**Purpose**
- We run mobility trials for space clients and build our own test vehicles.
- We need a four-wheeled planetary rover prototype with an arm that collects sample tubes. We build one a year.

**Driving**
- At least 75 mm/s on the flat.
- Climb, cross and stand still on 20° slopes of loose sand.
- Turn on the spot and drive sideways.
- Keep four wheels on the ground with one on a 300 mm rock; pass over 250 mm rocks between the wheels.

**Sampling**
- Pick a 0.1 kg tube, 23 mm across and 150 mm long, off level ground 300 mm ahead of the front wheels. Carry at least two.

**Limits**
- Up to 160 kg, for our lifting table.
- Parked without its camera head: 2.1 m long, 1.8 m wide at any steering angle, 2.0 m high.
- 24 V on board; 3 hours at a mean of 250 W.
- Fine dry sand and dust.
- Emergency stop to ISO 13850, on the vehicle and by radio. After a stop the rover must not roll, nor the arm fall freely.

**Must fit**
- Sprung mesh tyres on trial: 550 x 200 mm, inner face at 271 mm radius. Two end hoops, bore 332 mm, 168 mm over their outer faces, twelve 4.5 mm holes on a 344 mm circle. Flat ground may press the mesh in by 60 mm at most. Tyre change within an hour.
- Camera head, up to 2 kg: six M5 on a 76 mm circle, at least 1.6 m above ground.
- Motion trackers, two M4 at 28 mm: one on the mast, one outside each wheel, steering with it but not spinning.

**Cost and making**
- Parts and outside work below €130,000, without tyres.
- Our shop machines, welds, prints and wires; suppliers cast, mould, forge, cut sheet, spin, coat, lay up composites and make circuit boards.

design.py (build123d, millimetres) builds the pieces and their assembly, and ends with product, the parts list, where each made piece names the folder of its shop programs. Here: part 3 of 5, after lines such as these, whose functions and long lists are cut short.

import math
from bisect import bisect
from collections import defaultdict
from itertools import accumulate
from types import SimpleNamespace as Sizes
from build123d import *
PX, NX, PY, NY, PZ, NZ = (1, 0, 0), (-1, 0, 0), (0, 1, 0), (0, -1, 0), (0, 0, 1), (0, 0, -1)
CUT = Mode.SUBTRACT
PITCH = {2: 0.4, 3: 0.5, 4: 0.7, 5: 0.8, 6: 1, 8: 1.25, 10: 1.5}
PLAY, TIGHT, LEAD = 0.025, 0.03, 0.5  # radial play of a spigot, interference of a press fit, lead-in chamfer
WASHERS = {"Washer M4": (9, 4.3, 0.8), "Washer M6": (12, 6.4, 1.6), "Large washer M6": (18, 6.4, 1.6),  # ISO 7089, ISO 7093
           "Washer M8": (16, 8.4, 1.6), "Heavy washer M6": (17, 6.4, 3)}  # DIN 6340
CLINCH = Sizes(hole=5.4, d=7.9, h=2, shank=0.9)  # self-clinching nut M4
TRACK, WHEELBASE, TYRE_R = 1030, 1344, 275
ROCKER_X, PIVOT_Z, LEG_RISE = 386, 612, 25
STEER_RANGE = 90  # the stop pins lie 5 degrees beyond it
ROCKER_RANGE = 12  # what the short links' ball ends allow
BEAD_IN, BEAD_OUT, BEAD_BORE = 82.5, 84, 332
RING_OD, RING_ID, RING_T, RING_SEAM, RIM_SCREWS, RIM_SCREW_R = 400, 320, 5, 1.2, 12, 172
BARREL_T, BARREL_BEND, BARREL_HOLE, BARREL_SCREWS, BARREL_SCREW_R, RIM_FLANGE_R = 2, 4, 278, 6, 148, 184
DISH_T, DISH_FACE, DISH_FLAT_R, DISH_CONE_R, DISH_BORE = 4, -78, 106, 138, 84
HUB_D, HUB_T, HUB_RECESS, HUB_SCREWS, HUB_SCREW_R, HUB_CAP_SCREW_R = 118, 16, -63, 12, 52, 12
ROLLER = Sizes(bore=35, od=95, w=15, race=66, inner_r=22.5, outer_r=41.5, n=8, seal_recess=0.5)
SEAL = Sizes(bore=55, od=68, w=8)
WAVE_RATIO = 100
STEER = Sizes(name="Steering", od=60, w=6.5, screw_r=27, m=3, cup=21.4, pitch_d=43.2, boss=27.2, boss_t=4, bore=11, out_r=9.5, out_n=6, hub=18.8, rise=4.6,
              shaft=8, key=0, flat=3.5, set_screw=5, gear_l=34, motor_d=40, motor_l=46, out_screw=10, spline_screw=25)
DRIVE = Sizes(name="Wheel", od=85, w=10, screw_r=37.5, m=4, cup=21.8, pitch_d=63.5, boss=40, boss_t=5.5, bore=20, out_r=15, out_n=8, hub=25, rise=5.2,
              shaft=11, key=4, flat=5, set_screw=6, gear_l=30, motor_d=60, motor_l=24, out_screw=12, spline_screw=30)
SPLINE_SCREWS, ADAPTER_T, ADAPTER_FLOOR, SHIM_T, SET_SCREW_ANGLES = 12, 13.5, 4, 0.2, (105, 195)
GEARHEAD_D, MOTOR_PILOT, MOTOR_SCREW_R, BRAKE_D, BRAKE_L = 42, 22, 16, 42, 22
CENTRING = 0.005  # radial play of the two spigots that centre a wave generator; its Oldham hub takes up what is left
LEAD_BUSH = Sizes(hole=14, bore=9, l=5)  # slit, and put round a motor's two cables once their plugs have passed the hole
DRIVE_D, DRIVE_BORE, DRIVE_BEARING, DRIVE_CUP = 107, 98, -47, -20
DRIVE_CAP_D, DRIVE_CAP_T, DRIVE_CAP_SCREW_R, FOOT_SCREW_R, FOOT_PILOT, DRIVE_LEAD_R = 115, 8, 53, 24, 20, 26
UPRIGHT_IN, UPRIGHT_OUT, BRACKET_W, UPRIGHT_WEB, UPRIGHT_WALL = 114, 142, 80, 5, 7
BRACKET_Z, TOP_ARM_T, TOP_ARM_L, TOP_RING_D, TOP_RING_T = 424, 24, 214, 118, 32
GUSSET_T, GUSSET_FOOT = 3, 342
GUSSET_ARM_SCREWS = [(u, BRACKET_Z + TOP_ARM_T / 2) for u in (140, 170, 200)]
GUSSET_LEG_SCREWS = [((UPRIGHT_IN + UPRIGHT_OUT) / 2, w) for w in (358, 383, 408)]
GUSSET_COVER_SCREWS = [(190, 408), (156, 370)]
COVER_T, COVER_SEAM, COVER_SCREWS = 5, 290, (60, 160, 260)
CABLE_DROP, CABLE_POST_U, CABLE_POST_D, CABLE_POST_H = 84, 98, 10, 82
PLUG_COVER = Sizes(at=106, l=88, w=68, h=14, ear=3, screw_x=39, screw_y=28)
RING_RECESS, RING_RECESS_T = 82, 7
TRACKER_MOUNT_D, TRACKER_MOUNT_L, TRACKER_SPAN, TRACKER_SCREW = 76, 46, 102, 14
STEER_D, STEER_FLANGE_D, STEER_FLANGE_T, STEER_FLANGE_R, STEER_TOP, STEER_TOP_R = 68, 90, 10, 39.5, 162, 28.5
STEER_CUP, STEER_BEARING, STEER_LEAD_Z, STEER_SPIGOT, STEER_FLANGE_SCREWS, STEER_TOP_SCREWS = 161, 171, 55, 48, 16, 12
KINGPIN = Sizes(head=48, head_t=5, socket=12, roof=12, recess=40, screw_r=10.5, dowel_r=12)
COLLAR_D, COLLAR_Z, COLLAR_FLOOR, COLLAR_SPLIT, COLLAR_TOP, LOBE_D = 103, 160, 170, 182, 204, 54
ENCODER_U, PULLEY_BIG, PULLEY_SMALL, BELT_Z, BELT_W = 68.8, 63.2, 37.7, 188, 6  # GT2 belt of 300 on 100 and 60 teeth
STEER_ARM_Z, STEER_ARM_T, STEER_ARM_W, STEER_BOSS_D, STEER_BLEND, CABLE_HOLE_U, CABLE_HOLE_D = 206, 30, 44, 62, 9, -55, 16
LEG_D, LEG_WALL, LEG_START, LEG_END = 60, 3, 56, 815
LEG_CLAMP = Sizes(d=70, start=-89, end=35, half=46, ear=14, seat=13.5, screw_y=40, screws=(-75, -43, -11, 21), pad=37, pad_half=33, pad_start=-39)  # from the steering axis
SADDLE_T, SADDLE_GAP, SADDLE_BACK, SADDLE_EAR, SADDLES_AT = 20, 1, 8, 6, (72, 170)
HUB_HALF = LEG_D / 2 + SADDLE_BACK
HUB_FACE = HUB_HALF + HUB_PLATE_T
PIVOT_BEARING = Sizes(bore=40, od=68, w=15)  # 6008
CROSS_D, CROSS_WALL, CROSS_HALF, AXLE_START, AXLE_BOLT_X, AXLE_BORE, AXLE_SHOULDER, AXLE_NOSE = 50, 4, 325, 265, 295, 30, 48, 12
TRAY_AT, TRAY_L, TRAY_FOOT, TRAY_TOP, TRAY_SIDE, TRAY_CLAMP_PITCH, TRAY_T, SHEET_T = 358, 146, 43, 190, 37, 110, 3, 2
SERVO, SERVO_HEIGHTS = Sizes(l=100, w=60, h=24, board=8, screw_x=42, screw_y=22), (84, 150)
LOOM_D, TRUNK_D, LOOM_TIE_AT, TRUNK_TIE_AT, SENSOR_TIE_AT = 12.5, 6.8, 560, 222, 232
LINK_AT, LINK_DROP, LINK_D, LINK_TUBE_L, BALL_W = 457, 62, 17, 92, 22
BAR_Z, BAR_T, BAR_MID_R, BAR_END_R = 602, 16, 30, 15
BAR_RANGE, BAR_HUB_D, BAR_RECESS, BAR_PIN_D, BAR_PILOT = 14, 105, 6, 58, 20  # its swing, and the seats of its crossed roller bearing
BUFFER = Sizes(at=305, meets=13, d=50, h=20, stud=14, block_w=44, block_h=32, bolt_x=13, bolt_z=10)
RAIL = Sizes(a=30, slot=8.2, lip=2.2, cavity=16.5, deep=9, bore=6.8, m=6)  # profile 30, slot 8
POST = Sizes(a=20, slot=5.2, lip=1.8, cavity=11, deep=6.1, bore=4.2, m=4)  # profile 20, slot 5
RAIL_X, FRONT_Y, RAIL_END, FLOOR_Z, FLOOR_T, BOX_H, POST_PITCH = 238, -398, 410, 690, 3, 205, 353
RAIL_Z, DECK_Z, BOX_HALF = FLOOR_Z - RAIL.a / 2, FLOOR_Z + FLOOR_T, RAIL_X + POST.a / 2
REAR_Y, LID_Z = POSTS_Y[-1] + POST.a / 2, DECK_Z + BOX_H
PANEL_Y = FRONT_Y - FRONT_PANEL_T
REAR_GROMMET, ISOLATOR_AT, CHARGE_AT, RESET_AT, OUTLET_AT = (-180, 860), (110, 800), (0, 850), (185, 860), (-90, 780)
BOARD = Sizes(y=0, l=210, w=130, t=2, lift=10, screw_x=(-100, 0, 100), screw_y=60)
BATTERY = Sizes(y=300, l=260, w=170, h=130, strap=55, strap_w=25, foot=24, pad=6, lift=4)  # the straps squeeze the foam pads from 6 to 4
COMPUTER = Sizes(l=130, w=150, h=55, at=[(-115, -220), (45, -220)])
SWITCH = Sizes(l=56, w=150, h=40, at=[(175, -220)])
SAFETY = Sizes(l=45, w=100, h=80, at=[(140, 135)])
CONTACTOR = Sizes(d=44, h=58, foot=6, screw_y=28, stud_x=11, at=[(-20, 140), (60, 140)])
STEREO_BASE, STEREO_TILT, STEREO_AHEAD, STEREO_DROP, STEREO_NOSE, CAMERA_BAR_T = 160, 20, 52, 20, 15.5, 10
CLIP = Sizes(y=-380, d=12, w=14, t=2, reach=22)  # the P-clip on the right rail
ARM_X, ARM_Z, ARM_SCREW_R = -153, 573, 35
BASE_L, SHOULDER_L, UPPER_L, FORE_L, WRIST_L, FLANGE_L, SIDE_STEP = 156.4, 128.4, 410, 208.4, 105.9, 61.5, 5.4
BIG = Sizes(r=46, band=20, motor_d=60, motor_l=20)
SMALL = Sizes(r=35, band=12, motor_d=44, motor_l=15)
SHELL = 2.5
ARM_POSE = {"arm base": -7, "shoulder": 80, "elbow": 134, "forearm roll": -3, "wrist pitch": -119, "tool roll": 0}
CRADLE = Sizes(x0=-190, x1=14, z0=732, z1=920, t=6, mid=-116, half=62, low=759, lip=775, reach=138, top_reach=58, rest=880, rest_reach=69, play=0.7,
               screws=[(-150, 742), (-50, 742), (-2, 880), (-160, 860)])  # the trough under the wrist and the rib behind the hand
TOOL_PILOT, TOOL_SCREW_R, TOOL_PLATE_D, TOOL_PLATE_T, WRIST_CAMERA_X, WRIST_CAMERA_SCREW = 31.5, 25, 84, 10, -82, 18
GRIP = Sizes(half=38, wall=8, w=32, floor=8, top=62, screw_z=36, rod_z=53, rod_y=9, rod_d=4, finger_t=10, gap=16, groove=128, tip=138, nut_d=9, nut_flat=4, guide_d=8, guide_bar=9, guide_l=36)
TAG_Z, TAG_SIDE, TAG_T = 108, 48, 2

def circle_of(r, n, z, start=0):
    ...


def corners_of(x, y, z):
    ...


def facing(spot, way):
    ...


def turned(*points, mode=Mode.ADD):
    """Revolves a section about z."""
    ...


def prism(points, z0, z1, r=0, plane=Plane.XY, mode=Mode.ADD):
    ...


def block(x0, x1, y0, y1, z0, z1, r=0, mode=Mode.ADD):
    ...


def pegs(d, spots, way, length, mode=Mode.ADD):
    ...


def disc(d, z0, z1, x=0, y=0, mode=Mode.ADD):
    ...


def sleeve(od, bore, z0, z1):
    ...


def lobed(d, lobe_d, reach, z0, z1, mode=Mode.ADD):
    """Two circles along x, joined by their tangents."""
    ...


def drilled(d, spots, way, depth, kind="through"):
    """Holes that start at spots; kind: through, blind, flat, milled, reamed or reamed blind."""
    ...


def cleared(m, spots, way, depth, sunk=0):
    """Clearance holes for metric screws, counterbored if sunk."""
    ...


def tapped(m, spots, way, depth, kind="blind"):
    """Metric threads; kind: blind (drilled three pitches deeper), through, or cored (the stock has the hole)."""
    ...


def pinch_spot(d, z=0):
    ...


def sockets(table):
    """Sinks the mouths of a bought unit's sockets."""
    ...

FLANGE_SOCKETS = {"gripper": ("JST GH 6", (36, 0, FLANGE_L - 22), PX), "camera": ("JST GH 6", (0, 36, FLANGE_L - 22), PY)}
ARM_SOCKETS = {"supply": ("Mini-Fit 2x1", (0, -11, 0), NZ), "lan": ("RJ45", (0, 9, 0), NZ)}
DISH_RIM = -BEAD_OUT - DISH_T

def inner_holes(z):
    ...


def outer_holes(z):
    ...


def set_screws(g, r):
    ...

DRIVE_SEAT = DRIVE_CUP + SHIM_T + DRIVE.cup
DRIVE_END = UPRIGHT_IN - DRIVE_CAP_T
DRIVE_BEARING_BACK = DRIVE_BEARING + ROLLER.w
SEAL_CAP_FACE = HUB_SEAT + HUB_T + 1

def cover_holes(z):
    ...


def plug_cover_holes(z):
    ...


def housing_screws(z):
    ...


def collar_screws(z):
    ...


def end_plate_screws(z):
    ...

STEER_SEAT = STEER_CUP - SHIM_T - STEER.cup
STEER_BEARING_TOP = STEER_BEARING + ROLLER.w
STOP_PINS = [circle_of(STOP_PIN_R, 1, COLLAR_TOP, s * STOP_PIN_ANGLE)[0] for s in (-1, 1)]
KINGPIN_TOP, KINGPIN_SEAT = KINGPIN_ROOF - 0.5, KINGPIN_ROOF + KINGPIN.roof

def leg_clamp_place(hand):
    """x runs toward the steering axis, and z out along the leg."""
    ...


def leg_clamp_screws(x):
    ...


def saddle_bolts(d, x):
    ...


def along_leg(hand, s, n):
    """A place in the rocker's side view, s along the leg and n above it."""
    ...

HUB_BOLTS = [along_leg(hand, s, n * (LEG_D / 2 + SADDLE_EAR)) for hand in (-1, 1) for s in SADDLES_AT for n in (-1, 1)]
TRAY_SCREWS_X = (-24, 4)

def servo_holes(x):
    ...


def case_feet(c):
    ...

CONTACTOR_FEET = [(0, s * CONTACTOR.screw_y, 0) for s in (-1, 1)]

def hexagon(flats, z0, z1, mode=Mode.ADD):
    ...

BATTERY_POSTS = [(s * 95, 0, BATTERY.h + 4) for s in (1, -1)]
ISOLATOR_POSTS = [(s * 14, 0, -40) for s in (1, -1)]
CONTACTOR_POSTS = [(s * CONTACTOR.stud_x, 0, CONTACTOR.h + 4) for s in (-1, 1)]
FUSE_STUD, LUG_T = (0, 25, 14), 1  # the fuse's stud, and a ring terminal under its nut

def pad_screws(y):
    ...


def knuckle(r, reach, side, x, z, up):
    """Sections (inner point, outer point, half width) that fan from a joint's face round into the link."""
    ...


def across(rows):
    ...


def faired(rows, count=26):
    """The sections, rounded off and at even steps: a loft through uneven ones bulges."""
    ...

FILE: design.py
def link_shell(rows):
    """A hollow link: an outer and an inner skin through elliptical sections, closed by a ring at each end."""
    skins, rims = [], []
    for wall in (0, SHELL):
        sections = []
        for x0, z0, x1, z1, half in faired(rows):
            middle, span = Vector(x0 + x1, 0, z0 + z1) / 2, Vector(x0 - x1, 0, z0 - z1)
            rim = [middle + span * (c * (0.5 - wall / span.length)) + Vector(0, s * (half - wall), 0) for c, s, _ in circle_of(1, 24, 0)]
            sections.append(rim + rim[:1])
        skins.append(Face.make_surface_from_array_of_points(sections, tol=0.02, min_deg=3, max_deg=3))
        ends = skins[-1].edges().filter_by(lambda e: (e @ 0 - e @ 1).length < 0.01)
        rims.append([Wire([min(ends, key=lambda e: (e @ 0 - sections[k][0]).length)]) for k in (0, -1)])
    with BuildPart() as link:
        add(Solid(Shell(skins + [Face(outer, [inner]) for outer, inner in zip(*rims)])))
    return link.part


def make_arm_base():
    top = BASE_L - BIG.band
    with BuildPart() as base:
        turned((0, 0), (BIG.r, 0), (BIG.r, 40), (BIG.r + 1.5, 70), (BIG.r + 1.5, 110), (BIG.r, top), (BIG.r - 3, top), (BIG.r - 3, 60), (0, 60))  # the controller fills its foot
        tapped(6, circle_of(ARM_SCREW_R, 4, 0, 45), PZ, 15)
        sockets(ARM_SOCKETS)
    return base.part


def make_shoulder_link():
    neck = [(62, 12, -50, 43), (46, 31, -48, 45), (30, 42, -47, 46), (15, 46, -46, 46), (0, 46, -46, 46)]
    return link_shell(knuckle(BIG.r, 58, -1, SIDE_STEP, SHOULDER_L, 1) + across(neck))


def make_upper_arm():
    shank = [(75, 27, 68, 38), (110, 27, 66, 34), (155, 27, 65, 32)]
    shank += [(UPPER_L / 2, 27, 65, 31)] + [(UPPER_L - z, *rest) for z, *rest in shank[::-1]]
    return link_shell(knuckle(BIG.r, 52, 1, BIG.band, 0, -1) + across(shank) + knuckle(BIG.r, 52, 1, BIG.band, UPPER_L, 1)[::-1])


def make_forearm():
    x, end = -SIDE_STEP, FORE_L - SMALL.band
    shank = [(72, -6, -54, 37), (98, -4, -51, 34), (124, 4, -47, 33), (150, 18, -43, 34), (174, x + 33, x - 35, 35), (end, x + 35, x - 35, 35)]
    return link_shell(knuckle(BIG.r, 58, -1, 0, 0, -1) + across(shank))


WRIST_NECK = [(53, 4, -43, 33), (66, 22, -39, 34), (80, 33, -36, 35)]  # from the pitch axis


def make_wrist_link():
    neck = [(WRIST_L - z, *rest) for z, *rest in WRIST_NECK] + [(13, 35, -35, 35), (0, 35, -35, 35)]
    return link_shell(knuckle(SMALL.r, 48, -1, 0, WRIST_L, 1) + across(neck))


def make_hand_link():
    neck = [(53, 2, 47, 33), (66, -20, 41, 34), (80, -33, 36, 35), (WRIST_L - SMALL.band, -35, 35, 35)]
    return link_shell(knuckle(SMALL.r, 40, 1, SMALL.band, 0, -1) + across(neck))


def actuator_case(a):
    """Motor, strain wave gear, encoders and driver in one case; z = 0 lies on the link before."""
    with BuildPart() as case:
        turned((0, -a.motor_l), (a.motor_d / 2, -a.motor_l, 4), (a.motor_d / 2, 0), (a.r, 0, LEAD), (a.r, a.band - 3.3), (a.r - 12, a.band - 3.3), (a.r - 12, 1), (0, 1))
    return case.part


def actuator_output(a):
    with BuildPart() as flange:
        turned((6, 1.1), (a.r - 12.05, 1.1), (a.r - 12.05, a.band - 3), (a.r, a.band - 3), (a.r, a.band), (6, a.band))
    return flange.part


def make_tool_flange():
    with BuildPart() as flange:
        turned((0, 0), (SMALL.r, 0), (SMALL.r + 2, 14), (SMALL.r + 2, 44), (SMALL.r - 1, FLANGE_L, 2), (TOOL_PILOT / 2, FLANGE_L), (TOOL_PILOT / 2, FLANGE_L - 5), (0, FLANGE_L - 5))
        tapped(6, circle_of(TOOL_SCREW_R, 4, FLANGE_L, 45), NZ, 11)
        drilled(6, [(TOOL_SCREW_R, 0, FLANGE_L)], NZ, 8, "blind")
        for way in (PX, PY, NY):
            pegs(13, [Vector(way) * (SMALL.r + 1) + Vector(0, 0, FLANGE_L - 22)], way, 2, CUT)
        sockets(FLANGE_SOCKETS)
    return flange.part


def make_base_collar():
    with BuildPart() as collar:
        block(-26, 26, -BIG.r - 8, -30, -12, 50, 4)
        disc(2 * BIG.r + 12, -12, 12)
        disc(2 * BIG.r + 4, 12, 50, mode=CUT)
        disc(2 * BIG.r + 0.4, -12, 12, mode=CUT)
    return collar.part


def parked_hand():
    """The hand's frame on the wrist's pitch axis, in the cradle's coordinates."""
    a = ARM_POSE
    upper = ARM_FOOT * Pos(0, 0, BASE_L) * Rot(0, 0, a["arm base"]) * Pos(SIDE_STEP, 0, SHOULDER_L) * Rot(-a["shoulder"], 0, 0)
    fore = upper * Pos(0, 0, UPPER_L) * Rot(-a["elbow"], 0, 0) * Pos(-SIDE_STEP, 0, FORE_L) * Rot(0, 0, a["forearm roll"])
    return upright_at(PANEL_Y).inverse() * fore * Pos(0, 0, WRIST_L) * Rot(-a["wrist pitch"], 0, 0)


def make_wrist_cradle():
    """Seen from the front, y up: a flared horseshoe. The unpowered wrist lies in a trough behind its lip, and the hand leans in the notch of a rib."""
    c, hand, r = CRADLE, parked_hand(), SMALL.r + CRADLE.play

    def horseshoe(half, low, r, z):
        with BuildSketch(Plane.XY.offset(z)) as sketch:
            with Locations((c.mid, (low + c.z1) / 2)):
                Rectangle(2 * half, c.z1 - low)
            fillet(sketch.vertices().group_by(Axis.Y)[0], r)
        return sketch.sketch

    with BuildPart() as trough:
        pegs(2 * r, [(-50, 0, 0)], PX, 106)
        fillet(trough.edges().filter_by(GeomType.CIRCLE), 22)
    with BuildPart() as cradle:
        block(c.x0, c.x1, c.z0, c.z1, 0, c.t, 5)
        loft([horseshoe(c.half + flare, c.low - flare, 40 + flare, z) for flare, z in ((11, c.t), (6, 30), (4, c.reach))], ruled=True)
        extrude(horseshoe(c.half, c.lip, 30, c.t), c.reach, mode=CUT)
        extrude(horseshoe(c.half, c.low, 40, c.t), c.top_reach - c.t, mode=CUT)
        block(c.mid - c.half, c.mid + c.half, c.rest, c.rest + 8, c.t, c.rest_reach)
        prism([(c.lip + 15, c.reach), (c.z1, c.top_reach), (c.z1, c.reach)], c.x0, c.x1, plane=Plane.YZ, mode=CUT)
        add(hand * trough.part, mode=CUT)
        pegs(2 * r, [point(hand, 0, 0, WRIST_L / 2)], heading(hand, PZ), WRIST_L / 2, CUT)
        for x, y in c.screws[:2]:
            block(x - 26, x + 14, y - 2.25, y + 2.25, 0, c.t, 2, CUT)
        cleared(4, [(*p, 0) for p in c.screws[2:]], PZ, c.t)
    return cradle.part


def make_wrist_band():
    with BuildPart() as band:
        sleeve(2 * SMALL.r + 3, 2 * SMALL.r, -3.8, 3.8)
        block(-SMALL.r - 7, -SMALL.r, -5, 5, -3.8, 3.8, 1)
    return band.part


# ---------------------------------------------------------------- gripper

GRIP_FLOOR = TOOL_PLATE_T + GRIP.floor
WRIST_CAMERA_SCREWS = [(WRIST_CAMERA_X + x, y, z) for x, y, z in corners_of(WRIST_CAMERA_SCREW, WRIST_CAMERA_SCREW, TOOL_PLATE_T)]
GRIP_MOTOR_SCREWS = [(GRIP.half, s * 11.5, GRIP.screw_z) for s in (-1, 1)]
TAG_SCREWS = [(-GRIP.half, s * 9, 43) for s in (-1, 1)]
GRIP_PLACE = Rot(0, 0, 90)  # the tube lies parallel to the marker plate


def make_tool_plate():
    top = TOOL_PLATE_T
    with BuildPart() as plate:
        lobed(TOOL_PLATE_D, 62, WRIST_CAMERA_X, 0, top)
        disc(TOOL_PILOT - 8 * PLAY, -4, 0)  # free enough for the dowel to enter beside it
        disc(42, 0, top, WRIST_CAMERA_X, mode=CUT)
        block(WRIST_CAMERA_X + 25, -TOOL_SCREW_R - 1, -30, 30, 3, top, 7, CUT)  # lightening pocket
        cleared(6, circle_of(TOOL_SCREW_R, 4, top, 45), NZ, top, sunk=6.5)
        cleared(3, WRIST_CAMERA_SCREWS, NZ, top, sunk=4)
        drilled(6 - TIGHT, [(TOOL_SCREW_R, 0, top)], NZ, top, "reamed")
        tapped(4, [(0, s * 10, top) for s in (-1, 1)], NZ, 10)
    return plate.part


def make_gripper_frame():
    g, inner = GRIP, GRIP.half - GRIP.wall
    with BuildPart() as frame:
        block(-g.half, g.half, -g.w / 2, g.w / 2, TOOL_PLATE_T, g.top)
        prism([(-inner, GRIP_FLOOR), (inner, GRIP_FLOOR), (inner, 2 * g.top), (-inner, 2 * g.top)], -g.w, g.w, 4.2, Plane.XZ, CUT)
        cleared(4, [(s * 10, 0, GRIP_FLOOR) for s in (-1, 1)], NZ, g.floor, sunk=4.5)
        # The wall away from the motor alone places the rods and the screw's end.
        for s, rod_hole, screw_hole, kind in ((-1, g.rod_d - TIGHT, 5.1, "reamed"), (1, g.rod_d + 0.2, g.nut_d + 0.5, "through")):
            drilled(rod_hole, [(s * g.half, k * g.rod_y, g.rod_z) for k in (-1, 1)], (-s, 0, 0), g.wall, kind)
            drilled(screw_hole, [(s * g.half, 0, g.screw_z)], (-s, 0, 0), g.wall, kind)
        tapped(3, GRIP_MOTOR_SCREWS, NX, g.wall, "through")
        tapped(3, TAG_SCREWS, PX, g.wall, "through")
    return frame.part


def make_finger():
    """z runs from the gripping face outward, and y toward the tip."""
    g, low, half = GRIP, GRIP_FLOOR + 4.5, GRIP.w / 2
    with BuildPart() as finger:
        prism([(-half, low), (half, low), (half, g.top), (7, g.top + 20), (7, g.tip), (-7, g.tip), (-7, g.top + 20), (-half, g.top)], 0, g.finger_t, 4)
        block(-20, 20, g.groove - 6, g.groove + 6, 0, 2.5, mode=CUT)  # the tube lies on this groove's two edges
        drilled(g.nut_d, [(0, g.screw_z, 0)], PZ, g.finger_t, "reamed")
        tapped(4, [(half, g.screw_z, g.finger_t / 2)], NX, half - g.nut_flat + 0.5, "through")
        drilled(g.guide_d - TIGHT, [(g.rod_y, g.rod_z, 0)], PZ, g.finger_t, "reamed")
        drilled(g.guide_bar + 0.5, [(-g.rod_y, g.rod_z, 0)], PZ, g.finger_t)  # the other finger's sleeve passes here
    return finger.part


def make_guide_sleeve():
    # Each finger runs on one rod in a long sleeve, so that the grip doesn't cock it
    seat, r = GRIP.guide_d / 2, GRIP.guide_bar / 2
    with BuildPart() as guide:
        turned((0, -GRIP.guide_l), (r, -GRIP.guide_l, 0.3), (r, -GRIP.finger_t, 0.1), (seat, -GRIP.finger_t), (seat, 0, 0.3), (0, 0))
        drilled(GRIP.rod_d + 0.05, [(0, 0, 0)], NZ, GRIP.guide_l, "reamed")
    return guide.part

def make_gripper_motor():
    with BuildPart() as motor:
        block(-8, 8, -15.5, 15.5, 0, 2, 3)
        disc(16, 0, 28)
        disc(5.06, 0, 8, mode=CUT)
        cleared(3, [(0, y, 0) for _, y, _ in GRIP_MOTOR_SCREWS], PZ, 2)
    return motor.part


def make_lead_nut():
    with BuildPart() as nut:
        sleeve(GRIP.nut_d - 2 * PLAY, 5.06, 0, GRIP.finger_t)
        block(GRIP.nut_flat, GRIP.nut_d, -GRIP.nut_d, GRIP.nut_d, 2.8, GRIP.finger_t - 2.8, mode=CUT)  # the set screw's seat
    return nut.part


def make_marker_plate():
    h = TAG_SIDE / 2
    with BuildPart() as plate:
        half = [(15, GRIP_FLOOR), (15, GRIP.top), (10, TAG_Z - h), (h, TAG_Z - h), (h, TAG_Z + h)]
        prism(half + [(-x, y) for x, y in half[::-1]], 0, TAG_T, 2)
        cleared(3, [(y, z, 0) for _, y, z in TAG_SCREWS], PZ, TAG_T)
    return plate.part


def make_wrist_camera():
    with BuildPart() as camera:
        block(-22, 22, -22, 22, -42, 0, 3)
        disc(34, 0, TOOL_PLATE_T + 2)
        disc(25.4, TOOL_PLATE_T - 4, TOOL_PLATE_T + 2, mode=CUT)  # C-mount
        tapped(3, corners_of(WRIST_CAMERA_SCREW, WRIST_CAMERA_SCREW, 0), NZ, 8)
    return camera.part


# ---------------------------------------------------------------- standard parts

def cap_screw(m, length):
    head, key = {3: (5.5, 2.5), 4: (7, 3), 5: (8.5, 4), 6: (10, 5), 8: (13, 6)}[m]
    with BuildPart() as screw:
        turned((0, -length), (m / 2, -length, m / 10), (m / 2, 0), (head / 2, 0), (head / 2, m, m / 10), (0, m))
        hexagon(key, m / 2, m, CUT)
    return screw.part


def button_screw(m, length):
    head, high, key = {3: (5.7, 1.65, 2), 4: (7.6, 2.2, 2.5), 5: (9.5, 2.75, 3), 6: (10.5, 3.3, 4)}[m]
    with BuildPart() as screw:
        turned((0, -length), (m / 2, -length, m / 10), (m / 2, 0), (head / 2, 0), (head / 2, 0.15 * high), (0.45 * head, 0.4 * high), (0.25 * head, high), (0, high))
        hexagon(key, 0.4 * high, high, CUT)
    return screw.part


def tapping_screw(d, length):
    with BuildPart() as screw:
        turned((0, -length), (d / 10, -length), (d / 2, 0.8 * d - length), (d / 2, 0), (0.95 * d, 0), (0.95 * d, 0.83 * d, d / 3), (0, 0.83 * d))
        hexagon(0.7 * d, 0.4 * d, d, CUT)
    return screw.part


def nut(m, flats, high):
    with BuildPart() as part:
        hexagon(flats, 0, high)
        disc(m, 0, high, mode=CUT)
    return part.part


def lock_nut(m, flats, body, high):
    with BuildPart() as part:
        hexagon(flats, 0, body)
        turned((0, body), (0.47 * flats, body), (0.4 * flats, high), (0, high))
        disc(m, 0, high, mode=CUT)
    return part.part


def make_clinch_nut():
    with BuildPart() as part:
        turned((2, -CLINCH.shank), (CLINCH.hole / 2, -CLINCH.shank), (CLINCH.hole / 2, 0), (CLINCH.d / 2, 0), (CLINCH.d / 2, CLINCH.h), (2, CLINCH.h))
    return part.part


def washer(od, bore, t):
    with BuildPart() as part:
        sleeve(od, bore, 0, t)
    return part.part


def pin(d, z0, z1):
    with BuildPart() as part:
        turned((0, z0), (d / 2, z0, d / 10), (d / 2, z1, d / 10), (0, z1))
    return part.part


# ---------------------------------------------------------------- list of pieces

ALU, HARD_ALU, SHEET_ALU, PROFILE_ALU = "aluminium 6061-T6", "aluminium 7075-T6", "aluminium 5052-H32", "aluminium 6063-T6"
BLUE, GREEN, BLACK, WHITE, BLACK_METAL = "#1230b4 plastic", "#2fd467 plastic", "#16181b plastic", "#eef0f2 plastic", "#101216 paint"
PIECES = {}


def made(material, finish, *names, **more):
    for name in names:
        PIECES[name] = {"folder": name.lower().replace(" ", "_"), "material": material, "finish": finish, **more}


def bought(name, what, material, finish, grams, threads=(), **more):
    PIECES[name] = {"bought": what, "material": material, "finish": finish, "grams": grams, **({"threads": list(threads)} if threads else {}), **more}


def threads(m, spots, way, depth, male=False, pitch=None):
    return [{"male": male, "d": m, "pitch": pitch or PITCH[m], "from": list(p), "to": list(Vector(p) + Vector(way) * depth)} for p in spots]


made(ALU, "aluminium", "Hub cap", "Seal cap", "Drive housing", "Drive end cap", "Wheel motor adapter", "Steering motor adapter", "Gusset", "Steering housing",
     "Leg tube", "Leg cap", "Leg saddle", "Link saddle", "Hanger", "Hanger cap", "Bearing sleeve", "Cross tube",
     "Front plate", "Buffer bracket", "Knee", "Floor", "Front panel", "Rear panel", "Mast foot", "Mast foot cap", "Mast flange", "Camera bar", "Camera plate", "Gripper frame", "Finger")
made(HARD_ALU, "aluminium", "Wheel hub", "Output flange", "Upright", "Top arm", "Seal sleeve", "Steering arm A", "Steering arm B", "Leg clamp cap", "Hub plate", "Bearing spacer",
     "Mast spine", "Rear plate", "Differential bar", "Bar pin", "Link tube")
made(SHEET_ALU, "aluminium", "Wheel dish", "Rim barrel", "Bump stop", "Drive tray", "Side panel", "Fan panel", "Gland panel", "Battery strap", "Ground plane", "Steering end plate")
made(PROFILE_ALU, "aluminium", "Rail", "Lower rail", "Stringer", "Post", "Hanging post", "Hanging beam", "Boom spacer", "Boom post", "Boom", "Boom strut")
made(ALU, "#101216 anodised", "Steering collar", "Collar lid", "Mast", "Tool plate", "Cable post")
made(SHEET_ALU, "#101216 anodised", "Lid")
made(ALU, "#0d3f7a anodised", "Rim ring")
made("alloy steel 42CrMo4", "blackened steel", "Rocker axle", threads=threads(40, [(0, 0, HUB_FACE + AXLE_NOSE)], NZ, AXLE_NOSE + 2, True, 1.5))
made("alloy steel 42CrMo4", "blackened steel", "Steering shaft")
made("PA12", BLUE, "Knee cover", "Upright cover", "Wrist cradle", "Base collar")
made("PA12", GREEN, "Tracker mount", "Mast tracker mount")
made("PA12", BLACK, "Magnet plug", "Mast plug", "Mast clip", "Stop clip", "Prism bracket", "Head clamp", "Tube rack", "Regrip bracket")
made("PA12", "#b9bcc0 plastic", "Pivot cover", "Plug cover", "Tray clamp", "Camera clamp")
made(ALU, "#eef0f2 paint", "Marker plate")
made("phosphor bronze", "bronze", "Guide sleeve")
made("foam", "black rubber", "Collar gasket")
made("FR4", "green", "Power board")

bought("Spring tyre", "spring tyre 550 x 200, laced nickel-titanium wire mesh on two aluminium hoops", "nickel-titanium", "#4b473f paint", 2300)
ROLLER_NAME = "bolted crossed roller bearing 35 x 95 x 15, sealed on both sides, static 22.3 kN"
bought("Output bearing inner ring", ROLLER_NAME, "bearing steel", "bright steel", 260, threads(4, inner_holes(0), PZ, ROLLER.w))
bought("Output bearing outer ring", ROLLER_NAME, "bearing steel", "bright steel", 360)
bought("Lip seal", "rotary shaft seal 55 x 68 x 8, type A, NBR", "rubber NBR", "black rubber", 16)
for g, wave, masses, motor, grams in (
        (STEER, "strain wave reducer, cup component set 17, 100 to 1, 24 N m, wave generator with Oldham hub", (75, 30, 45),
         "brushless gear motor 24 V 50 W, planetary 15 to 1, 1.2 N m at 250 rpm, Hall sensors and encoder", 480),
        (DRIVE, "strain wave reducer, cup component set 25, 100 to 1, 67 N m, wave generator with Oldham hub", (210, 84, 126),
         "brushless gear motor 24 V 100 W, planetary 12 to 1, 2.4 N m at 300 rpm, Hall sensors and encoder, spring-applied brake 0.4 N m", 600)):
    for part, mass in zip(("circular spline", "flexspline", "wave generator"), masses):
        bought(f"{g.name} {part}", wave, "alloy steel", "bright steel", mass)
    PIECES[f"{g.name} wave generator"]["threads"] = [t for spot, way in set_screws(g, g.hub / 2) for t in threads(g.m, [spot], way, g.hub / 2 - g.flat)]
    bought(f"{g.name} friction shim", f"diamond-coated friction shim {g.boss} x {SHIM_T}", "steel", "nickel", 0.7 if g is STEER else 1.3)
    bought(f"{g.name} motor", motor, "steel", "blackened steel", grams, threads(3, circle_of(MOTOR_SCREW_R, 4, 0, 45), PZ, 8))
    bought(f"{g.name} motor shaft", motor, "steel", "bright steel", 25)
bought("Hub friction shim", f"diamond-coated friction shim {SEAL.bore - 2} x {SHIM_T}", "steel", "nickel", 1.7)
bought("Wheel brake", PIECES["Wheel motor"]["bought"], "steel", "zinc steel", 150)
bought("Output pulley", "timing pulley GT2, 100 teeth, bore 55", "aluminium", "aluminium", 16)
bought("Encoder pulley", "timing pulley GT2, 60 teeth, bore 6", "aluminium", "aluminium", 26, threads(3, [(8, 0, BELT_Z - 3.5)], NX, 5))
bought("Encoder belt", "timing belt GT2, 300 long, 6 wide", "rubber", "black rubber", 3)
ENCODER_NAME = "absolute magnetic shaft encoder 22 mm, 5 V, 12 bit"
bought("Steering encoder", ENCODER_NAME, "aluminium", "aluminium", 25, threads(10, [(0, 0, 0)], PZ, 9, True))
bought("Steering encoder shaft", ENCODER_NAME, "stainless steel", "bright steel", 9)
bought("Cable bush", "slit rubber cable bush 16 x 12.5 x 16", "rubber EPDM", "black rubber", 2)
bought("Lead bush", "slit rubber cable bush 14 x 9 x 5", "rubber EPDM", "black rubber", 0.6)
for ring, grams in (("inner", 80), ("outer", 110)):
    bought(f"Rocker bearing {ring} ring", "ball bearing 6008-2RS, 40 x 68 x 15", "bearing steel", "bright steel", grams)
bought("Axle lock nut", "bearing lock nut KMK 8, M40 x 1.5, with locking insert and set screw", "steel", "zinc steel", 80, threads(40, [(0, 0, 0)], PZ, 9, pitch=1.5))
SERVO_NAME = "open-frame servo drive 24 V 8 A, CANopen, with brake output"
bought("Servo drive", SERVO_NAME, "aluminium", BLACK_METAL, 80)
bought("Servo drive board", SERVO_NAME, "FR4", "#126b46 plastic", 40, threads(3, corners_of(SERVO.screw_x, SERVO.screw_y, 0), PZ, SERVO.board))
bought("Rocker encoder", "contactless absolute magnetic encoder, 5 V, 14 bit", "aluminium", "aluminium", 25)
bought("Magnet", "disc magnet 6 x 3, N35, magnetised diametrically", "neodymium", "nickel", 0.6)
ROD_END_NAME = "high-misalignment rod end M10, male, bore 8, 14 kN"
bought("Rod end", ROD_END_NAME, "steel", "zinc steel", 37, threads(10, [(48, 0, 0)], NX, 29, True))
bought("Rod end ball", ROD_END_NAME, "bearing steel", "chrome", 20)
bought("Heavy washer M6", "heavy washer DIN 6340 M6, hardened", "steel", "blackened steel", 4.5)
bought("Large washer M6", "large washer ISO 7093 M6", "steel", "zinc steel", 3)
bought("Rubber buffer", "rubber stop buffer 50 x 20 between two steel plates, stud M10, 800 N/mm", "rubber", "black rubber", 120, threads(10, [(0, 0, 0)], PZ, BUFFER.stud, True))
for p, name in ((RAIL, "Slot nut M6"), (POST, "Slot nut M4")):
    bought(name, f"T-slot nut for profile, slot {p.slot:.0f}, M{p.m}", "steel", "zinc steel", p.m ** 3 / 36, threads(p.m, [(0, 0, -0.6)], NZ, p.deep - 1.8))
bought("Panel gasket", "panel gasket strip for slot 5 and 2 mm sheet", "rubber EPDM", "black rubber", 8)
bought("Fan", "axial fan 120 x 120 x 25, 12 V 4 W, 135 m3/h", "PBT", BLACK, 170)
FILTER_NAME = "fan filter 120 mm, fine foam mat between two snap-on grilles"
bought("Fan guard", FILTER_NAME, "PA6", BLACK, 33)
bought("Filter mat", FILTER_NAME, "foam", "black rubber", 4)
GLAND_NAME = "dome-top gland M16 x 1.5 for 5 to 8 mm cable, polyamide"
bought("Cable gland", GLAND_NAME, "PA6", BLACK, 8, threads(16, [(0, 0, 0)], NZ, 9, True, 1.5))
bought("Gland nut", "hex lock nut M16 x 1.5, nylon", "PA6", BLACK, 2, threads(16, [(0, 0, 0)], PZ, 5, pitch=1.5))
bought("Panel nut", "hex lock nut M22 x 1", "brass", "nickel", 4, threads(22, [(0, 0, 0)], PZ, 3, pitch=1))
bought("Cable clip", "nylon loop clamp for a 12 mm bundle, screw M6", "PA6", WHITE, 3)
for name in ("Loom tie", "Trunk tie", "Sensor tie", "Mast tie", "Radio tie"):
    bought(name, "nylon tie wrap 4.8 x 300, trimmed", "PA6", BLACK, 1.5, flexible=True)
bought("Wrist band", "nylon tie wrap 7.6 x 300, trimmed", "PA6", BLACK, 3, flexible=True)
bought("Grommet", "rubber grommet for a 20 mm hole, bore 16, 4 mm panel", "rubber EPDM", "black rubber", 2)
bought("Battery", "lithium-ion battery 24 V 40 Ah, with management board, protection and thermistor", "ABS", "#2a4f8f plastic", 6200, threads(6, BATTERY_POSTS, PZ, 12, True))
bought("Battery pad", "self-adhesive EPDM foam strip 25 x 6", "foam", "black rubber", 6)
bought("Terminal fuse", "bolt-on terminal fuse 58 V 30 A with holder, M6", "PBT", BLACK, 45, threads(6, [FUSE_STUD], PZ, 10, True))
bought("Main computer", "fanless computer 24 V 30 W, with CAN, inertial unit and satellite receiver", "aluminium", "dark grey paint", 950, threads(4, case_feet(COMPUTER), PZ, 9))
bought("Vision computer", "fanless vision computer 24 V 30 W", "aluminium", BLACK_METAL, 950, threads(4, case_feet(COMPUTER), PZ, 9))
bought("Network switch", "Ethernet switch, five ports, with PoE, 24 V 12 W", "aluminium", "dark grey paint", 300, threads(4, case_feet(SWITCH), PZ, 9))
bought("Board standoff", "hexagon standoff M3 x 10, tapped through", "brass", "nickel", 2, threads(3, [(0, 0, 0)], PZ, BOARD.lift))
bought("Isolator", "battery isolator switch 48 V 100 A", "PA6", "#c0281e plastic", 140, threads(22, [(0, 0, 0)], PZ, 14, True, 1) + threads(6, ISOLATOR_POSTS, NZ, 12, True))
bought("Safety relay", "two-channel safety relay 24 V 2 W, force-guided, with monitored reset and contactor feedback", "PA6", "#e8c21a plastic", 240, threads(4, case_feet(SAFETY), PZ, 9))
bought("Contactor", "DC contactor 48 V 100 A, coil 24 V 2 W with suppressor, mirror contact", "PBT", BLACK, 190,
       threads(4, CONTACTOR_FEET, PZ, CONTACTOR.foot) + threads(6, CONTACTOR_POSTS, PZ, 10, True))
bought("Reset button", "momentary panel button M22, 24 V, 1 NO", "PA6", "#1c4fa8 plastic", 40, threads(22, [(0, 0, 0)], PZ, 12, True, 1))
bought("Socket cap", "screw-on dust cap M22 x 1", "PA6", BLACK, 4, threads(22, [(0, 0, 8)], PZ, 6, pitch=1))
bought("Charging socket", "panel socket, two shrouded female poles, 60 V 15 A", "zinc", "nickel", 35, threads(22, [(0, 0, 0)], PZ, 14, True, 1))
# The trackers and the action cameras run on cells of their own, and have no leads.
TRACKER_NAME = "active motion capture marker cluster, self-contained"
bought("Tracker marker", TRACKER_NAME, "PC", WHITE, 1)
bought("Motion tracker", TRACKER_NAME, "ABS", "#18222e plastic", 90, threads(4, [(0, s * TRACKER_SCREW, 0) for s in (-1, 1)], PZ, 8))
bought("Stereo camera", "USB machine vision camera 29 x 29, C-mount", "aluminium", "#6d1230 paint", 65,
       threads(3, [(s * 10, -14.5, -STEREO_NOSE) for s in (-1, 1)], PY, 7) + threads(25.4, [(0, 0, 0)], NZ, 6, pitch=0.794))
bought("Wrist camera", "Ethernet machine vision camera 44 x 44, C-mount", "aluminium", BLACK_METAL, 110,
       threads(3, corners_of(WRIST_CAMERA_SCREW, WRIST_CAMERA_SCREW, 0), NZ, 8) + threads(25.4, [(0, 0, TOOL_PLATE_T + 2)], NZ, 6, pitch=0.794))
bought("Lens", "wide-angle lens, C-mount", "aluminium", BLACK_METAL, 150, threads(25.4, [(0, 0, 0)], NZ, 4, True, 0.794))
STOP_NAME = "emergency stop station, yellow box, 32 mm head, twist release, 2 NC"
bought("Stop box", STOP_NAME, "ABS", "#e8c21a plastic", 80, threads(4, pad_screws(0), PY, 8))
bought("Emergency stop button", STOP_NAME, "PA6", "#d8203c plastic", 25)
bought("Survey prism", "360 degree mini survey prism, M6", "aluminium", "#1c4fa8 paint", 70, threads(6, [(0, 0, 0)], PZ, 10))
bought("Access point", "outdoor Wi-Fi access point with rod antenna, PoE 8 W", "ASA", WHITE, 220, threads(4, pad_screws(0), PY, 8))
bought("Radio", "radio stop receiver 5 V 1 W, two safety contacts", "ASA", WHITE, 180, threads(4, pad_screws(0), PY, 8))
bought("Angle bracket", "die-cast angle bracket for profile 30", "aluminium", "aluminium", 22)
bought("Action camera", "action camera with mount, self-contained", "PC", BLACK, 175, threads(6, [(0, 0, 0)], NZ, 10))
bought("Satellite antenna", "helical GNSS antenna", "ASA", "#12384f plastic", 45, threads(5, [(0, 0, 0)], PZ, 10))
ARM_NAME = "six-axis arm Kinova Gen3, 24 V, 155 W at most, strain wave actuators with encoders and slip rings, tool supply limited to 1 A"
for name, grams in (("Shoulder link", 480), ("Upper arm", 560), ("Forearm", 380), ("Wrist link", 220), ("Hand link", 200)):
    bought(name, ARM_NAME, "aluminium", WHITE, grams)
bought("Arm base", ARM_NAME, "aluminium", WHITE, 1150, threads(6, circle_of(ARM_SCREW_R, 4, 0, 45), PZ, 15))
bought("Tool flange", ARM_NAME, "aluminium", WHITE, 360, threads(6, circle_of(TOOL_SCREW_R, 4, FLANGE_L, 45), NZ, 11))
for size, case, output in (("Large", 680, 150), ("Small", 370, 80)):
    bought(f"{size} actuator", ARM_NAME, "aluminium", WHITE, case)
    bought(f"{size} actuator output", ARM_NAME, "aluminium", WHITE, output)
GRIP_NAME = "gear motor 16 mm, 24 V 3 W, 0.06 N m, with encoder, driver and right and left lead screw Tr5 x 1"
bought("Gripper motor", GRIP_NAME, "steel", "bright steel", 35)
bought("Lead screw", GRIP_NAME, "stainless steel", "bright steel", 12)
bought("Lead nut", GRIP_NAME, "bronze", "bronze", 4)
bought("Stop pin", "hardened dowel pin 6 m6 x 20, steel, ISO 8734", "bearing steel", "bright steel", 4.4)
bought("Guide rod", "hardened and ground shaft 4 h6 x 76", "bearing steel", "bright steel", 7.5)
for name, what in (("Dowel pin", "ISO2338 6x20"), ("Leg pin", "ISO2338 8x14"), ("Set screw M3x5", "ISO4026 M3x5"), ("Set screw M4x6", "ISO4026 M4x6"),
                   ("Stud M5x16", "ISO4026 M5x16"), ("Jam nut M10", "ISO4035 M10"), ("Washer M4", "ISO7089 M4"), ("Washer M6", "ISO7089 M6"), ("Washer M8", "ISO7089 M8"),
                   ("Terminal nut M6", "ISO4032 M6"), ("Clinch nut M4", "CLINCH M4"), ("Tool dowel", "ISO2338 6x16")):
    PIECES[name] = {"bought": what}


def seats(*rows):
    return {"features": [{"at": [d / 2, 0, z], "size": band} for d, z, band in rows]}


TOLERANCES = {
    "Bearing sleeve": seats(*[(PIVOT_BEARING.od - TIGHT, s * (HUB_FACE - PIVOT_BEARING.w / 2), "JS6") for s in (-1, 1)]),
    "Rocker axle": seats((PIVOT_BEARING.bore, 0, "h6")),
    "Drive housing": seats((ROLLER.od, DRIVE_BEARING + 7, "H7"), (DRIVE.od, DRIVE_SEAT + 7, "H6")),
    "Steering housing": seats((STEER.od, STEER_SEAT - 6, "H6")),
    **{f"{g.name} motor adapter": seats((g.od - 2 * CENTRING, g.w + 2, "js6"), (MOTOR_PILOT, g.w + ADAPTER_T - 2, "H6")) for g in (STEER, DRIVE)},
    "Steering shaft": seats((ROLLER.bore - 0.02, STEER_BEARING_TOP, "js6")),
    **{name: seats((ROLLER.bore, z, "H7")) for name, z in (("Seal sleeve", BELT_Z), ("Steering arm A", STEER_ARM_Z + 6), ("Steering arm B", STEER_ARM_Z + 6))},
    "Steering collar": seats((ROLLER.od, STEER_BEARING + 5, "H7"), (STEER_SPIGOT, STEER_TOP + 2, "H7")),
    "Differential bar": seats((ROLLER.od, BAR_T - BAR_RECESS / 2, "H7")),
    "Guide sleeve": seats((GRIP.guide_d, -GRIP.finger_t / 2, "js6")),
}

SCREW_KINDS = {"Cap screw": "ISO4762 M", "Button screw": "ISO7380 M", "Tapping screw": "TAPPING "}


# ---------------------------------------------------------------- assembly

PLACES, BODIES = defaultdict(list), defaultdict(list, frame=[])
JOINS, JOINTS, COUPLES, DRIVES, LOOPS, STOPS, HARNESSES = [], [], [], [], [], [], []
HERE, FLIP = Location(), Rot(180, 0, 0)


def point(frame, *p):
    return [round(v, 3) for v in (frame * Pos(*p)).position]


def heading(frame, way):
    return [round(v, 6) for v in (frame * Pos(*way)).position - frame.position]


def axes(origin, x, z):
    return Plane(origin=origin, x_dir=x, z_dir=z).location


def shifted(spots, way, by):
    return [tuple(Vector(p) + Vector(way) * by) for p in spots]


class Kit:
    """A sub-assembly. It notes each copy's place and body, and the step that fits it; places and ways are given in its frame."""

    def __init__(self, name, frame=HERE, body="frame"):
        self.name, self.frame, self.body, self.steps = name, frame, body, []

    def step(self, names, way, far):
        self.steps.append({"put": list(names), **({"from": heading(self.frame, way), "travel": far} if way else {})})
        return names

    def copy(self, piece, place=HERE, body=None):
        PLACES[piece].append(self.frame * place)
        BODIES[body or self.body].append(name := f"{piece}-{len(PLACES[piece])}")
        return name

    def put(self, piece, place=HERE, way=None, far=60, body=None):
        return self.step([self.copy(piece, place, body)], way, far)[0]

    def several(self, piece, places, way, far=60, body=None):
        return self.step([self.copy(piece, place, body) for place in places], way, far)

    def unit(self, parts, way=None, far=60):
        return self.step([self.copy(*part) for part in parts], way, far)

    def screw(self, d, length, spots, way, far=None, body=None, kind="Cap screw", singly=False, lock="thread lock", grade=None):
        """Class 8.8 unless a grade is given. Screws with lock nuts need no lock; those in plastic cases, which thread lock would crack, have a nylon patch."""
        size = f"{SCREW_KINDS[kind]}{d}x{length}"
        piece = f"{kind} {size.split()[1]}" + (f", class {grade}" if grade else "") + (f", {lock}" if lock else "")
        PIECES[piece] = {"bought": size, "finish": "zinc steel"}
        lots = [[p] for p in spots] if singly else [spots]
        return [name for lot in lots for name in self.several(piece, [facing(p, way) for p in lot], way, far or length + 4, body)]

    def button(self, *words, **more):
        return self.screw(*words, kind="Button screw", **more)

    def tapping(self, *words, **more):
        return self.screw(*words, kind="Tapping screw", lock=None, **more)

    def nuts(self, m, spots, way, far=14):
        PIECES[f"Lock nut M{m}"] = {"bought": f"ISO10511 M{m}", "finish": "zinc steel"}
        return self.several(f"Lock nut M{m}", [facing(p, way) for p in spots], way, far)

    def washers(self, piece, spots, way, far=20):
        """Gives the spots on top of them."""
        self.several(piece, [facing(p, way) for p in spots], way, far)
        return shifted(spots, way, WASHERS[piece][2])

    def tie(self, piece, place, tube):
        join(name := self.put(piece, place), tube, "tie")
        self.steps[-1]["in_place"] = "tied"
        return name, self.frame * place

    def fit(self, other, way=None, far=100):
        self.steps.append({"group": other.name, "steps": other.steps})
        self.step(["@" + other.name], way, far)

    def hinge(self, name, on, moves, span=None, at=(0, 0, 0), axis=PZ, **more):
        JOINTS.append({"name": name, "type": "hinge", "on": on, "moves": moves, "at": point(self.frame, *at), "axis": heading(self.frame, axis), **({"range": span} if span else {}), **more})


def join(a, b, how):
    JOINS.append([a, b, how])


def lead_bush(kit, wall, spot, way):
    join(name := kit.put("Lead bush", facing(spot, way), way, 15), wall, "press")
    return {"by": name, "at": point(kit.frame, *spot), "along": heading(kit.frame, way), "after": name}


def gearing(kit, g, seat, joint, output, far):
    """Flexspline, circular spline, and the motor with its wave generator, from the open end of a housing."""
    outer, kit.frame, rotor = kit.frame, kit.frame * seat, f"{joint} motor"
    kit.put(f"{g.name} friction shim", Pos(0, 0, -g.cup), PZ, far, output)
    cup = kit.put(f"{g.name} flexspline", HERE, PZ, far, output)
    kit.screw(g.m, g.out_screw, circle_of(g.out_r, g.out_n, g.boss_t - g.cup), PZ, far, output, grade="12.9")
    kit.put(f"{g.name} circular spline", HERE, PZ, far)
    face = g.w + ADAPTER_T
    k = Kit(rotor, kit.frame, kit.body)
    brake = [("Wheel brake", Pos(0, 0, face + g.gear_l + g.motor_l))] if g is DRIVE else []
    motor, shaft, *_ = k.unit([(f"{g.name} motor", Pos(0, 0, face)), (f"{g.name} motor shaft", HERE, rotor), *brake])
    k.put(f"{g.name} motor adapter", HERE, NZ)
    k.screw(3, 10, circle_of(MOTOR_SCREW_R, 4, face - ADAPTER_FLOOR, 45), NZ, 30)
    hub = Kit(f"{joint} wave generator", kit.frame, rotor)
    plug = hub.put(f"{g.name} wave generator")
    for spot, inward in set_screws(g, g.flat + g.set_screw):
        way = tuple(-Vector(inward))
        hub.put(f"Set screw M{g.m}x{g.set_screw}", facing(spot, way), way, 30)
    k.fit(hub, NZ, 60)
    kit.fit(k, PZ, far)
    kit.motor_fitted, *_ = kit.screw(g.m, g.spline_screw, circle_of(g.screw_r, SPLINE_SCREWS, face), PZ, far)
    kit.hinge(rotor, kit.body, rotor)
    COUPLES.append({"follows": rotor, "drive": joint, "ratio": -WAVE_RATIO, "between": [plug, cup], "unit": True})
    kit.frame = outer
    return motor, shaft


def wheel(name, axle):
    """The bump stops go into the tyre one by one through its hoops, and then the barrel; a tyre is changed the same way."""
    k = Kit(f"{name} wheel and tyre", axle, f"{name} wheel")
    k.tyre = k.put("Spring tyre")
    for n in range(RIM_SCREWS):
        one = Kit(f"{name} bump stop {n + 1}", axle * Rot(0, 0, 360 * n / RIM_SCREWS) * Rot(90, 0, 0), k.body)
        stop = one.put("Bump stop")
        for s in (-1, 1):
            join(one.put("Clinch nut M4", facing((RIM_SCREW_R, s * (BEAD_IN - SHEET_T), 0), (0, -s, 0)), (0, -s, 0), 10), stop, "press")
        k.fit(one)
        k.steps[-1]["path"] = [heading(one.frame, (-80, 0, 0)), heading(one.frame, (0, 190, 0))]
    k.put("Rim barrel", HERE, PZ, 190)
    k.put("Wheel dish", HERE, NZ)
    k.button(4, 14, circle_of(BARREL_SCREW_R, BARREL_SCREWS, DISH_RIM), NZ, lock=None)
    k.nuts(4, circle_of(BARREL_SCREW_R, BARREL_SCREWS, BARREL_T - BEAD_OUT), PZ)
    k.put("Rim ring", Pos(0, 0, BEAD_OUT + BARREL_T), PZ)
    k.screw(4, 14, circle_of(RIM_SCREW_R, RIM_SCREWS, BEAD_OUT + BARREL_T + RING_T), PZ)
    k.put("Rim ring", Pos(0, 0, DISH_RIM) * FLIP, NZ)
    k.screw(4, 16, circle_of(RIM_SCREW_R, RIM_SCREWS, DISH_RIM - RING_T), NZ)
    return k


def wheel_drive(name, axle, side):
    turning = f"{name} wheel"
    k = Kit(f"{name} drive", axle, f"{name} bracket")
    k.put("Drive housing")
    b = Kit(f"{name} wheel bearing", axle, turning)
    b.unit([("Output bearing inner ring", Pos(0, 0, DRIVE_BEARING)), ("Output bearing outer ring", Pos(0, 0, DRIVE_BEARING), k.body)])
    b.put("Hub friction shim", Pos(0, 0, DRIVE_BEARING_BACK), PZ)
    b.put("Output flange", HERE, PZ)
    b.screw(4, 12, inner_holes(DRIVE_CUP - 6.5), PZ, 25)
    k.fit(b, NZ)
    c = Kit(f"{name} seal cap", axle, k.body)
    join(c.put("Seal cap"), c.put("Lip seal", Pos(0, 0, SEAL_CAP_FACE + SEAL.w + 0.5) * FLIP, NZ), "press")
    k.fit(c, NZ)
    k.screw(4, 30, outer_holes(SEAL_CAP_FACE + 4.5), NZ, 40)
    k.put("Hub friction shim", Pos(0, 0, DRIVE_BEARING - SHIM_T), NZ, body=turning)
    k.put("Wheel hub", HERE, NZ, body=turning)
    k.screw(4, 16, inner_holes(HUB_RECESS + 6.5), NZ, 40, turning)
    k.put("Hub cap", Pos(0, 0, HUB_RECESS) * FLIP, NZ, body=turning)
    k.screw(3, 8, circle_of(HUB_CAP_SCREW_R, 4, HUB_RECESS - 2, 45), NZ, 20, turning)
    k.motor, shaft = gearing(k, DRIVE, Pos(0, 0, DRIVE_SEAT), turning, turning, 140)
    COUPLES[-1]["ratio"] *= side
    end_cap = k.put("Drive end cap", HERE, PZ)
    k.bush = lead_bush(k, end_cap, (DRIVE_LEAD_R, 0, DRIVE_END + 0.5), PZ)
    k.screw(4, 12, circle_of(DRIVE_CAP_SCREW_R, 8, UPRIGHT_IN - 4.5, 22.5), PZ, 20)
    k.hinge(turning, k.body, turning, axis=(0, 0, side))
    DRIVES.append({"joint": turning, "by": [k.motor, shaft], "rated": 67, "peak": 150, "speed": 18, "brake": True})
    return k


def corner(name, side, end, rocker):
    """Steering unit, bracket and wheel drive. The steering housing turns with the bracket, about a shaft that is fast to the leg."""
    centre = Pos(side * TRACK / 2, end * WHEELBASE / 2, TYRE_R) * Rot(0, 0, 90 - 90 * side)
    head, axle, flank = centre * Pos(0, 0, BRACKET_Z), centre * axes((0, 0, 0), PZ, PX), centre * Rot(90, 0, 0)
    steering, reader = f"{name} steering", f"{name} encoder"
    k = Kit(f"{name} corner", head, f"{name} bracket")
    k.hinge(steering, rocker, k.body, [-STEER_RANGE, STEER_RANGE])
    k.top_arm = k.put("Top arm")
    housing = k.put("Steering housing", HERE, PZ)
    k.screw(4, 18, housing_screws(TOP_RING_T + STEER_FLANGE_T), PZ)
    k.put("Stud M5x16", Pos(CABLE_POST_U, 0, TOP_ARM_T + 8), PZ)
    k.post = k.put("Cable post", Pos(CABLE_POST_U, 0, TOP_ARM_T), PZ)
    k.put("Steering collar", HERE, PZ)
    k.screw(4, 12, collar_screws(COLLAR_FLOOR - 4.5), PZ, 35)
    kingpin = Kit(f"{name} kingpin", head, rocker)
    shaft = kingpin.put("Steering shaft")
    join(kingpin.put("Dowel pin", Pos(-KINGPIN.dowel_r, 0, KINGPIN_TOP - 9.5), PZ), shaft, "press")
    kingpin.unit([("Output bearing inner ring", Pos(0, 0, STEER_BEARING)), ("Output bearing outer ring", Pos(0, 0, STEER_BEARING), k.body)], PZ, 70)
    seal_sleeve = kingpin.put("Seal sleeve", HERE, PZ)
    join(big := kingpin.put("Output pulley", HERE, PZ), seal_sleeve, "glue")
    k.fit(kingpin, PZ)
    lobe = Pos(ENCODER_U, 0, 0)
    k.encoder, _ = k.unit([("Steering encoder", lobe * Pos(0, 0, COLLAR_Z)), ("Steering encoder shaft", lobe * Pos(0, 0, COLLAR_Z), reader)], NZ, 40)
    small = k.put("Encoder pulley", lobe, PZ, body=reader)
    k.put("Set screw M3x5", lobe * facing((7.99, 0, BELT_Z - 3.5), PX), PX, 30, reader)
    belt = k.put("Encoder belt", HERE, PZ)
    k.hinge(reader, k.body, reader, at=(ENCODER_U, 0, BELT_Z))
    COUPLES.append({"follows": reader, "drive": steering, "between": [small, big], "belt": belt})
    k.put("Collar gasket", Pos(0, 0, COLLAR_SPLIT), PZ)
    top = Kit(f"{name} collar lid", head, k.body)
    lid = top.put("Collar lid")
    for pressed in [top.put("Lip seal", Pos(0, 0, COLLAR_TOP - SEAL.w), PZ), *top.several("Stop pin", [Pos(p) for p in shifted(STOP_PINS, NZ, 10)], PZ)]:
        join(pressed, lid, "press")
    k.fit(top, PZ)
    k.screw(4, 40, outer_holes(COLLAR_TOP - 4.5), PZ)
    k.motor, motor_shaft = gearing(k, STEER, Pos(0, 0, STEER_SEAT) * FLIP, steering, rocker, 180)
    k.wall_bush = lead_bush(k, housing, (STEER_D / 2 - 2, 0, STEER_LEAD_Z), PX)
    k.put("Steering end plate", Pos(0, 0, RING_RECESS_T - SHEET_T), NZ)
    k.button(3, 8, end_plate_screws(RING_RECESS_T - SHEET_T), NZ)
    DRIVES.append({"joint": steering, "by": [k.motor, motor_shaft], "rated": 24, "peak": 54, "speed": 15, "brake": False})

    k.drive = wheel_drive(name, axle, side)
    k.upright = k.drive.put("Upright", HERE, PZ)
    k.drive.screw(6, 14, circle_of(FOOT_SCREW_R, 6, UPRIGHT_IN + UPRIGHT_WEB, 30), PZ, 45)
    k.fit(k.drive, NZ)
    k.arm_bush = lead_bush(k, k.top_arm, (CABLE_DROP, 0, TOP_ARM_T - LEAD_BUSH.l / 2), PZ)
    k.frame = flank
    k.put("Knee cover", HERE, PX, 170)
    for s in (-1, 1):
        face = s * (BRACKET_W / 2 + GUSSET_T)
        k.put("Gusset", Pos(0, 0, min(face, s * BRACKET_W / 2)), (0, 0, s))
        k.screw(6, 12, [(*p, face) for p in GUSSET_ARM_SCREWS + GUSSET_LEG_SCREWS], (0, 0, s))
        k.tapping(2.9, 9.5, [(*p, face) for p in GUSSET_COVER_SCREWS], (0, 0, s))
    k.centre, k.head, k.axle, k.label, k.side = centre, head, axle, name, side
    return k


def tracker(place):
    return [("Motion tracker", place), *(("Tracker marker", place * Pos(p)) for p in corners_of(TRACKER_SPAN / 2 - 3, TRACKER_SPAN / 2 - 3, 20))]


def close_corner(rover, c):
    """Once the cables lie in the upright: its cover with the tracker, the cover of the plugs, then the wheel."""
    k = Kit(f"{c.label} cover", c.axle * Pos(0, 0, UPRIGHT_OUT), c.body)
    k.put("Upright cover")
    k.put("Tracker mount", Pos(0, 0, COVER_T), PZ)
    k.tapping(2.9, 13, circle_of(27, 3, COVER_T + 4, 60), PZ, 60)
    k.unit(tracker(Pos(0, 0, COVER_T + TRACKER_MOUNT_L)), PZ)
    k.screw(4, 10, [(0, s * TRACKER_SCREW, COVER_T + TRACKER_MOUNT_L - 4) for s in (-1, 1)], NZ, 65, lock="nylon patch")
    rover.frame, rover.body = c.axle, c.body
    rover.fit(k, PZ)
    rover.screw(3, 10, cover_holes(UPRIGHT_OUT + COVER_T), PZ)
    rover.put("Plug cover", HERE, NZ)
    rover.screw(3, 8, plug_cover_holes(UPRIGHT_IN - PLUG_COVER.ear), NZ, 30)
    w = wheel(c.label, c.axle)
    rover.fit(w, NZ, 190)
    rover.screw(5, 12, circle_of(HUB_SCREW_R, HUB_SCREWS, DISH_FACE), NZ, 50, w.body)
    c.tyre = w.tyre


def leg_frame(side, end, s):
    """On a leg's axis: x outward, y square to the leg and up."""
    y, z = along_leg(end, s, 0)
    return axes((side * ROCKER_X, y, PIVOT_Z + z), (side, 0, 0), Vector(side, 0, 0).cross(Vector(0, *along_leg(end, 0, 1))))

def leg(name, side, end, rocker):
    along = axes((side * ROCKER_X, 0, PIVOT_Z), (0, *along_leg(end, 0, 1)), (0, *along_leg(end, 1, 0)))
    head = Pos(side * TRACK / 2, end * WHEELBASE / 2, TYRE_R + BRACKET_Z) * Rot(0, 0, 90 - 90 * side)
    fitting, clamp = Kit(f"{name} steering arm", head, rocker), leg_clamp_place(side * end)
    steering_arm = fitting.put("Steering arm A" if side == end else "Steering arm B")
    join(fitting.put("Leg pin", clamp * facing((LEG_D / 2 - LEG_WALL - 0.8, 0, 0), PX), NX), steering_arm, "press")

    k = Kit(f"{name} leg", along, rocker)
    k.tube = k.put("Leg tube")
    k.frame = tray = leg_frame(side, end, TRAY_AT)
    outward = (0, 0, -side * end)
    for s in (-1, 1):
        z = s * outward[2] * TRAY_CLAMP_PITCH / 2
        join(k.put("Tray clamp", Pos(0, 0, z), outward, 540), k.tube, "clamp")
        k.tapping(4.2, 19, [pinch_spot(LEG_D, z)], NY)
    k.put("Drive tray", HERE, PY)
    k.tapping(4.2, 13, [(x, TRAY_FOOT + TRAY_T, s * TRAY_CLAMP_PITCH / 2) for x in TRAY_SCREWS_X for s in (-1, 1)], PY)
    seats = [axes((TRAY_SIDE - TRAY_T, n, 0), outward, NX) for n in SERVO_HEIGHTS]
    k.servos = [(k.unit([("Servo drive", seat), ("Servo drive board", seat)], NX)[0], tray * seat) for seat in seats]
    k.button(3, 8, servo_holes(TRAY_SIDE), PX)
    k.frame = head * clamp
    k.fit(fitting, PX)
    for half in (steering_arm, k.put("Leg clamp cap", Rot(0, 0, 180), NX)):
        join(half, k.tube, "clamp")
    k.screw(5, 25, leg_clamp_screws(-LEG_CLAMP.seat), NX)
    k.frame = along
    join(k.put("Leg cap", Pos(0, 0, LEG_END), PZ), k.tube, "glue")
    k.frame, k.steering_arm = HERE, steering_arm
    ties = [("Loom tie", LOOM_TIE_AT, 90), ("Trunk tie", TRUNK_TIE_AT, 90)] + [("Sensor tie", SENSOR_TIE_AT, 45)] * (end > 0)
    k.ties = [k.tie(piece, leg_frame(side, end, s) * Rot(0, 0, turn), k.tube) for piece, s, turn in ties]
    return k


def rocker_side(label, side):
    body = f"{label} rocker"
    hub = axes((side * ROCKER_X, 0, PIVOT_Z), (0, side, 0), (side, 0, 0))
    k = Kit(f"{label} rocker and legs", hub, body)
    inner = k.put("Hub plate", Pos(0, 0, -HUB_HALF) * Rot(0, 180, 0))
    join(seat := k.put("Bearing sleeve", HERE, PZ), inner, "glue")  # retaining compound
    k.legs = {}
    for end, word in ((-1, "front"), (1, "rear")):
        k.legs[end] = one = leg(f"{word} {label}", side, end, body)
        k.frame = HERE
        stations = [leg_frame(side, end, s) for s in SADDLES_AT]
        for turn in (180, 0):
            places = [s * Rot(0, turn, 0) for s in stations]
            saddles = k.several("Leg saddle", places, (side, 0, 0), 100)
            pins = k.several("Leg pin", [p * facing((HUB_HALF - 0.3, 0, 0), NX) for p in places], (side, 0, 0))
            for half, dowel in zip(saddles, pins):
                join(half, one.tube, "clamp")
                join(dowel, half, "press")
            if turn:
                k.fit(one, (side, 0, 0), 150)
    k.frame = hub
    k.put("Hub plate", Pos(0, 0, HUB_HALF), PZ)
    k.screw(6, 110, k.washers("Washer M6", [(*p, HUB_FACE) for p in HUB_BOLTS], PZ), PZ, lock=None)
    k.nuts(6, k.washers("Washer M6", [(*p, -HUB_FACE) for p in HUB_BOLTS], NZ), NZ)
    k.frame = leg_frame(side, 1, LINK_AT)
    for turn, way in ((0, PX), (180, NX)):
        join(k.put("Link saddle", Rot(0, turn, 0), way), k.legs[1].tube, "clamp")
    k.screw(6, 85, saddle_bolts(LEG_D, HUB_HALF), PX, lock=None)
    k.nuts(6, saddle_bolts(LEG_D, -HUB_HALF), NX)
    k.frame = k.hub = hub
    for z, way in ((-HUB_FACE, NZ), (HUB_FACE - PIVOT_BEARING.w, PZ)):
        if way == PZ:
            k.put("Bearing spacer", HERE, PZ, 100, "frame")
        join(k.unit([("Rocker bearing inner ring", Pos(0, 0, z), "frame"), ("Rocker bearing outer ring", Pos(0, 0, z))], way)[1], seat, "press")
    k.hinge(body, "frame", body, [-ROCKER_RANGE, ROCKER_RANGE], axis=(0, 0, side), holds_by="load")
    return k


def upright_at(y, x=0, z=0):
    """For plates that are drawn as seen from the front."""
    return axes((x, y, z), PX, NY)


def side_at(x, y, z):
    return axes((x, y, z), PY, PX)


BATTERY_PLACE, ISOLATOR_PLACE = Pos(0, BATTERY.y, DECK_Z + BATTERY.lift), axes((ISOLATOR_AT[0], REAR_Y, ISOLATOR_AT[1]), PX, PY)
CLIP_PLACE = axes((-RAIL_X - RAIL.a / 2, CLIP.y, RAIL_Z), PZ, NX)
FUSE_PLACE = BATTERY_PLACE * Pos(BATTERY_POSTS[0])
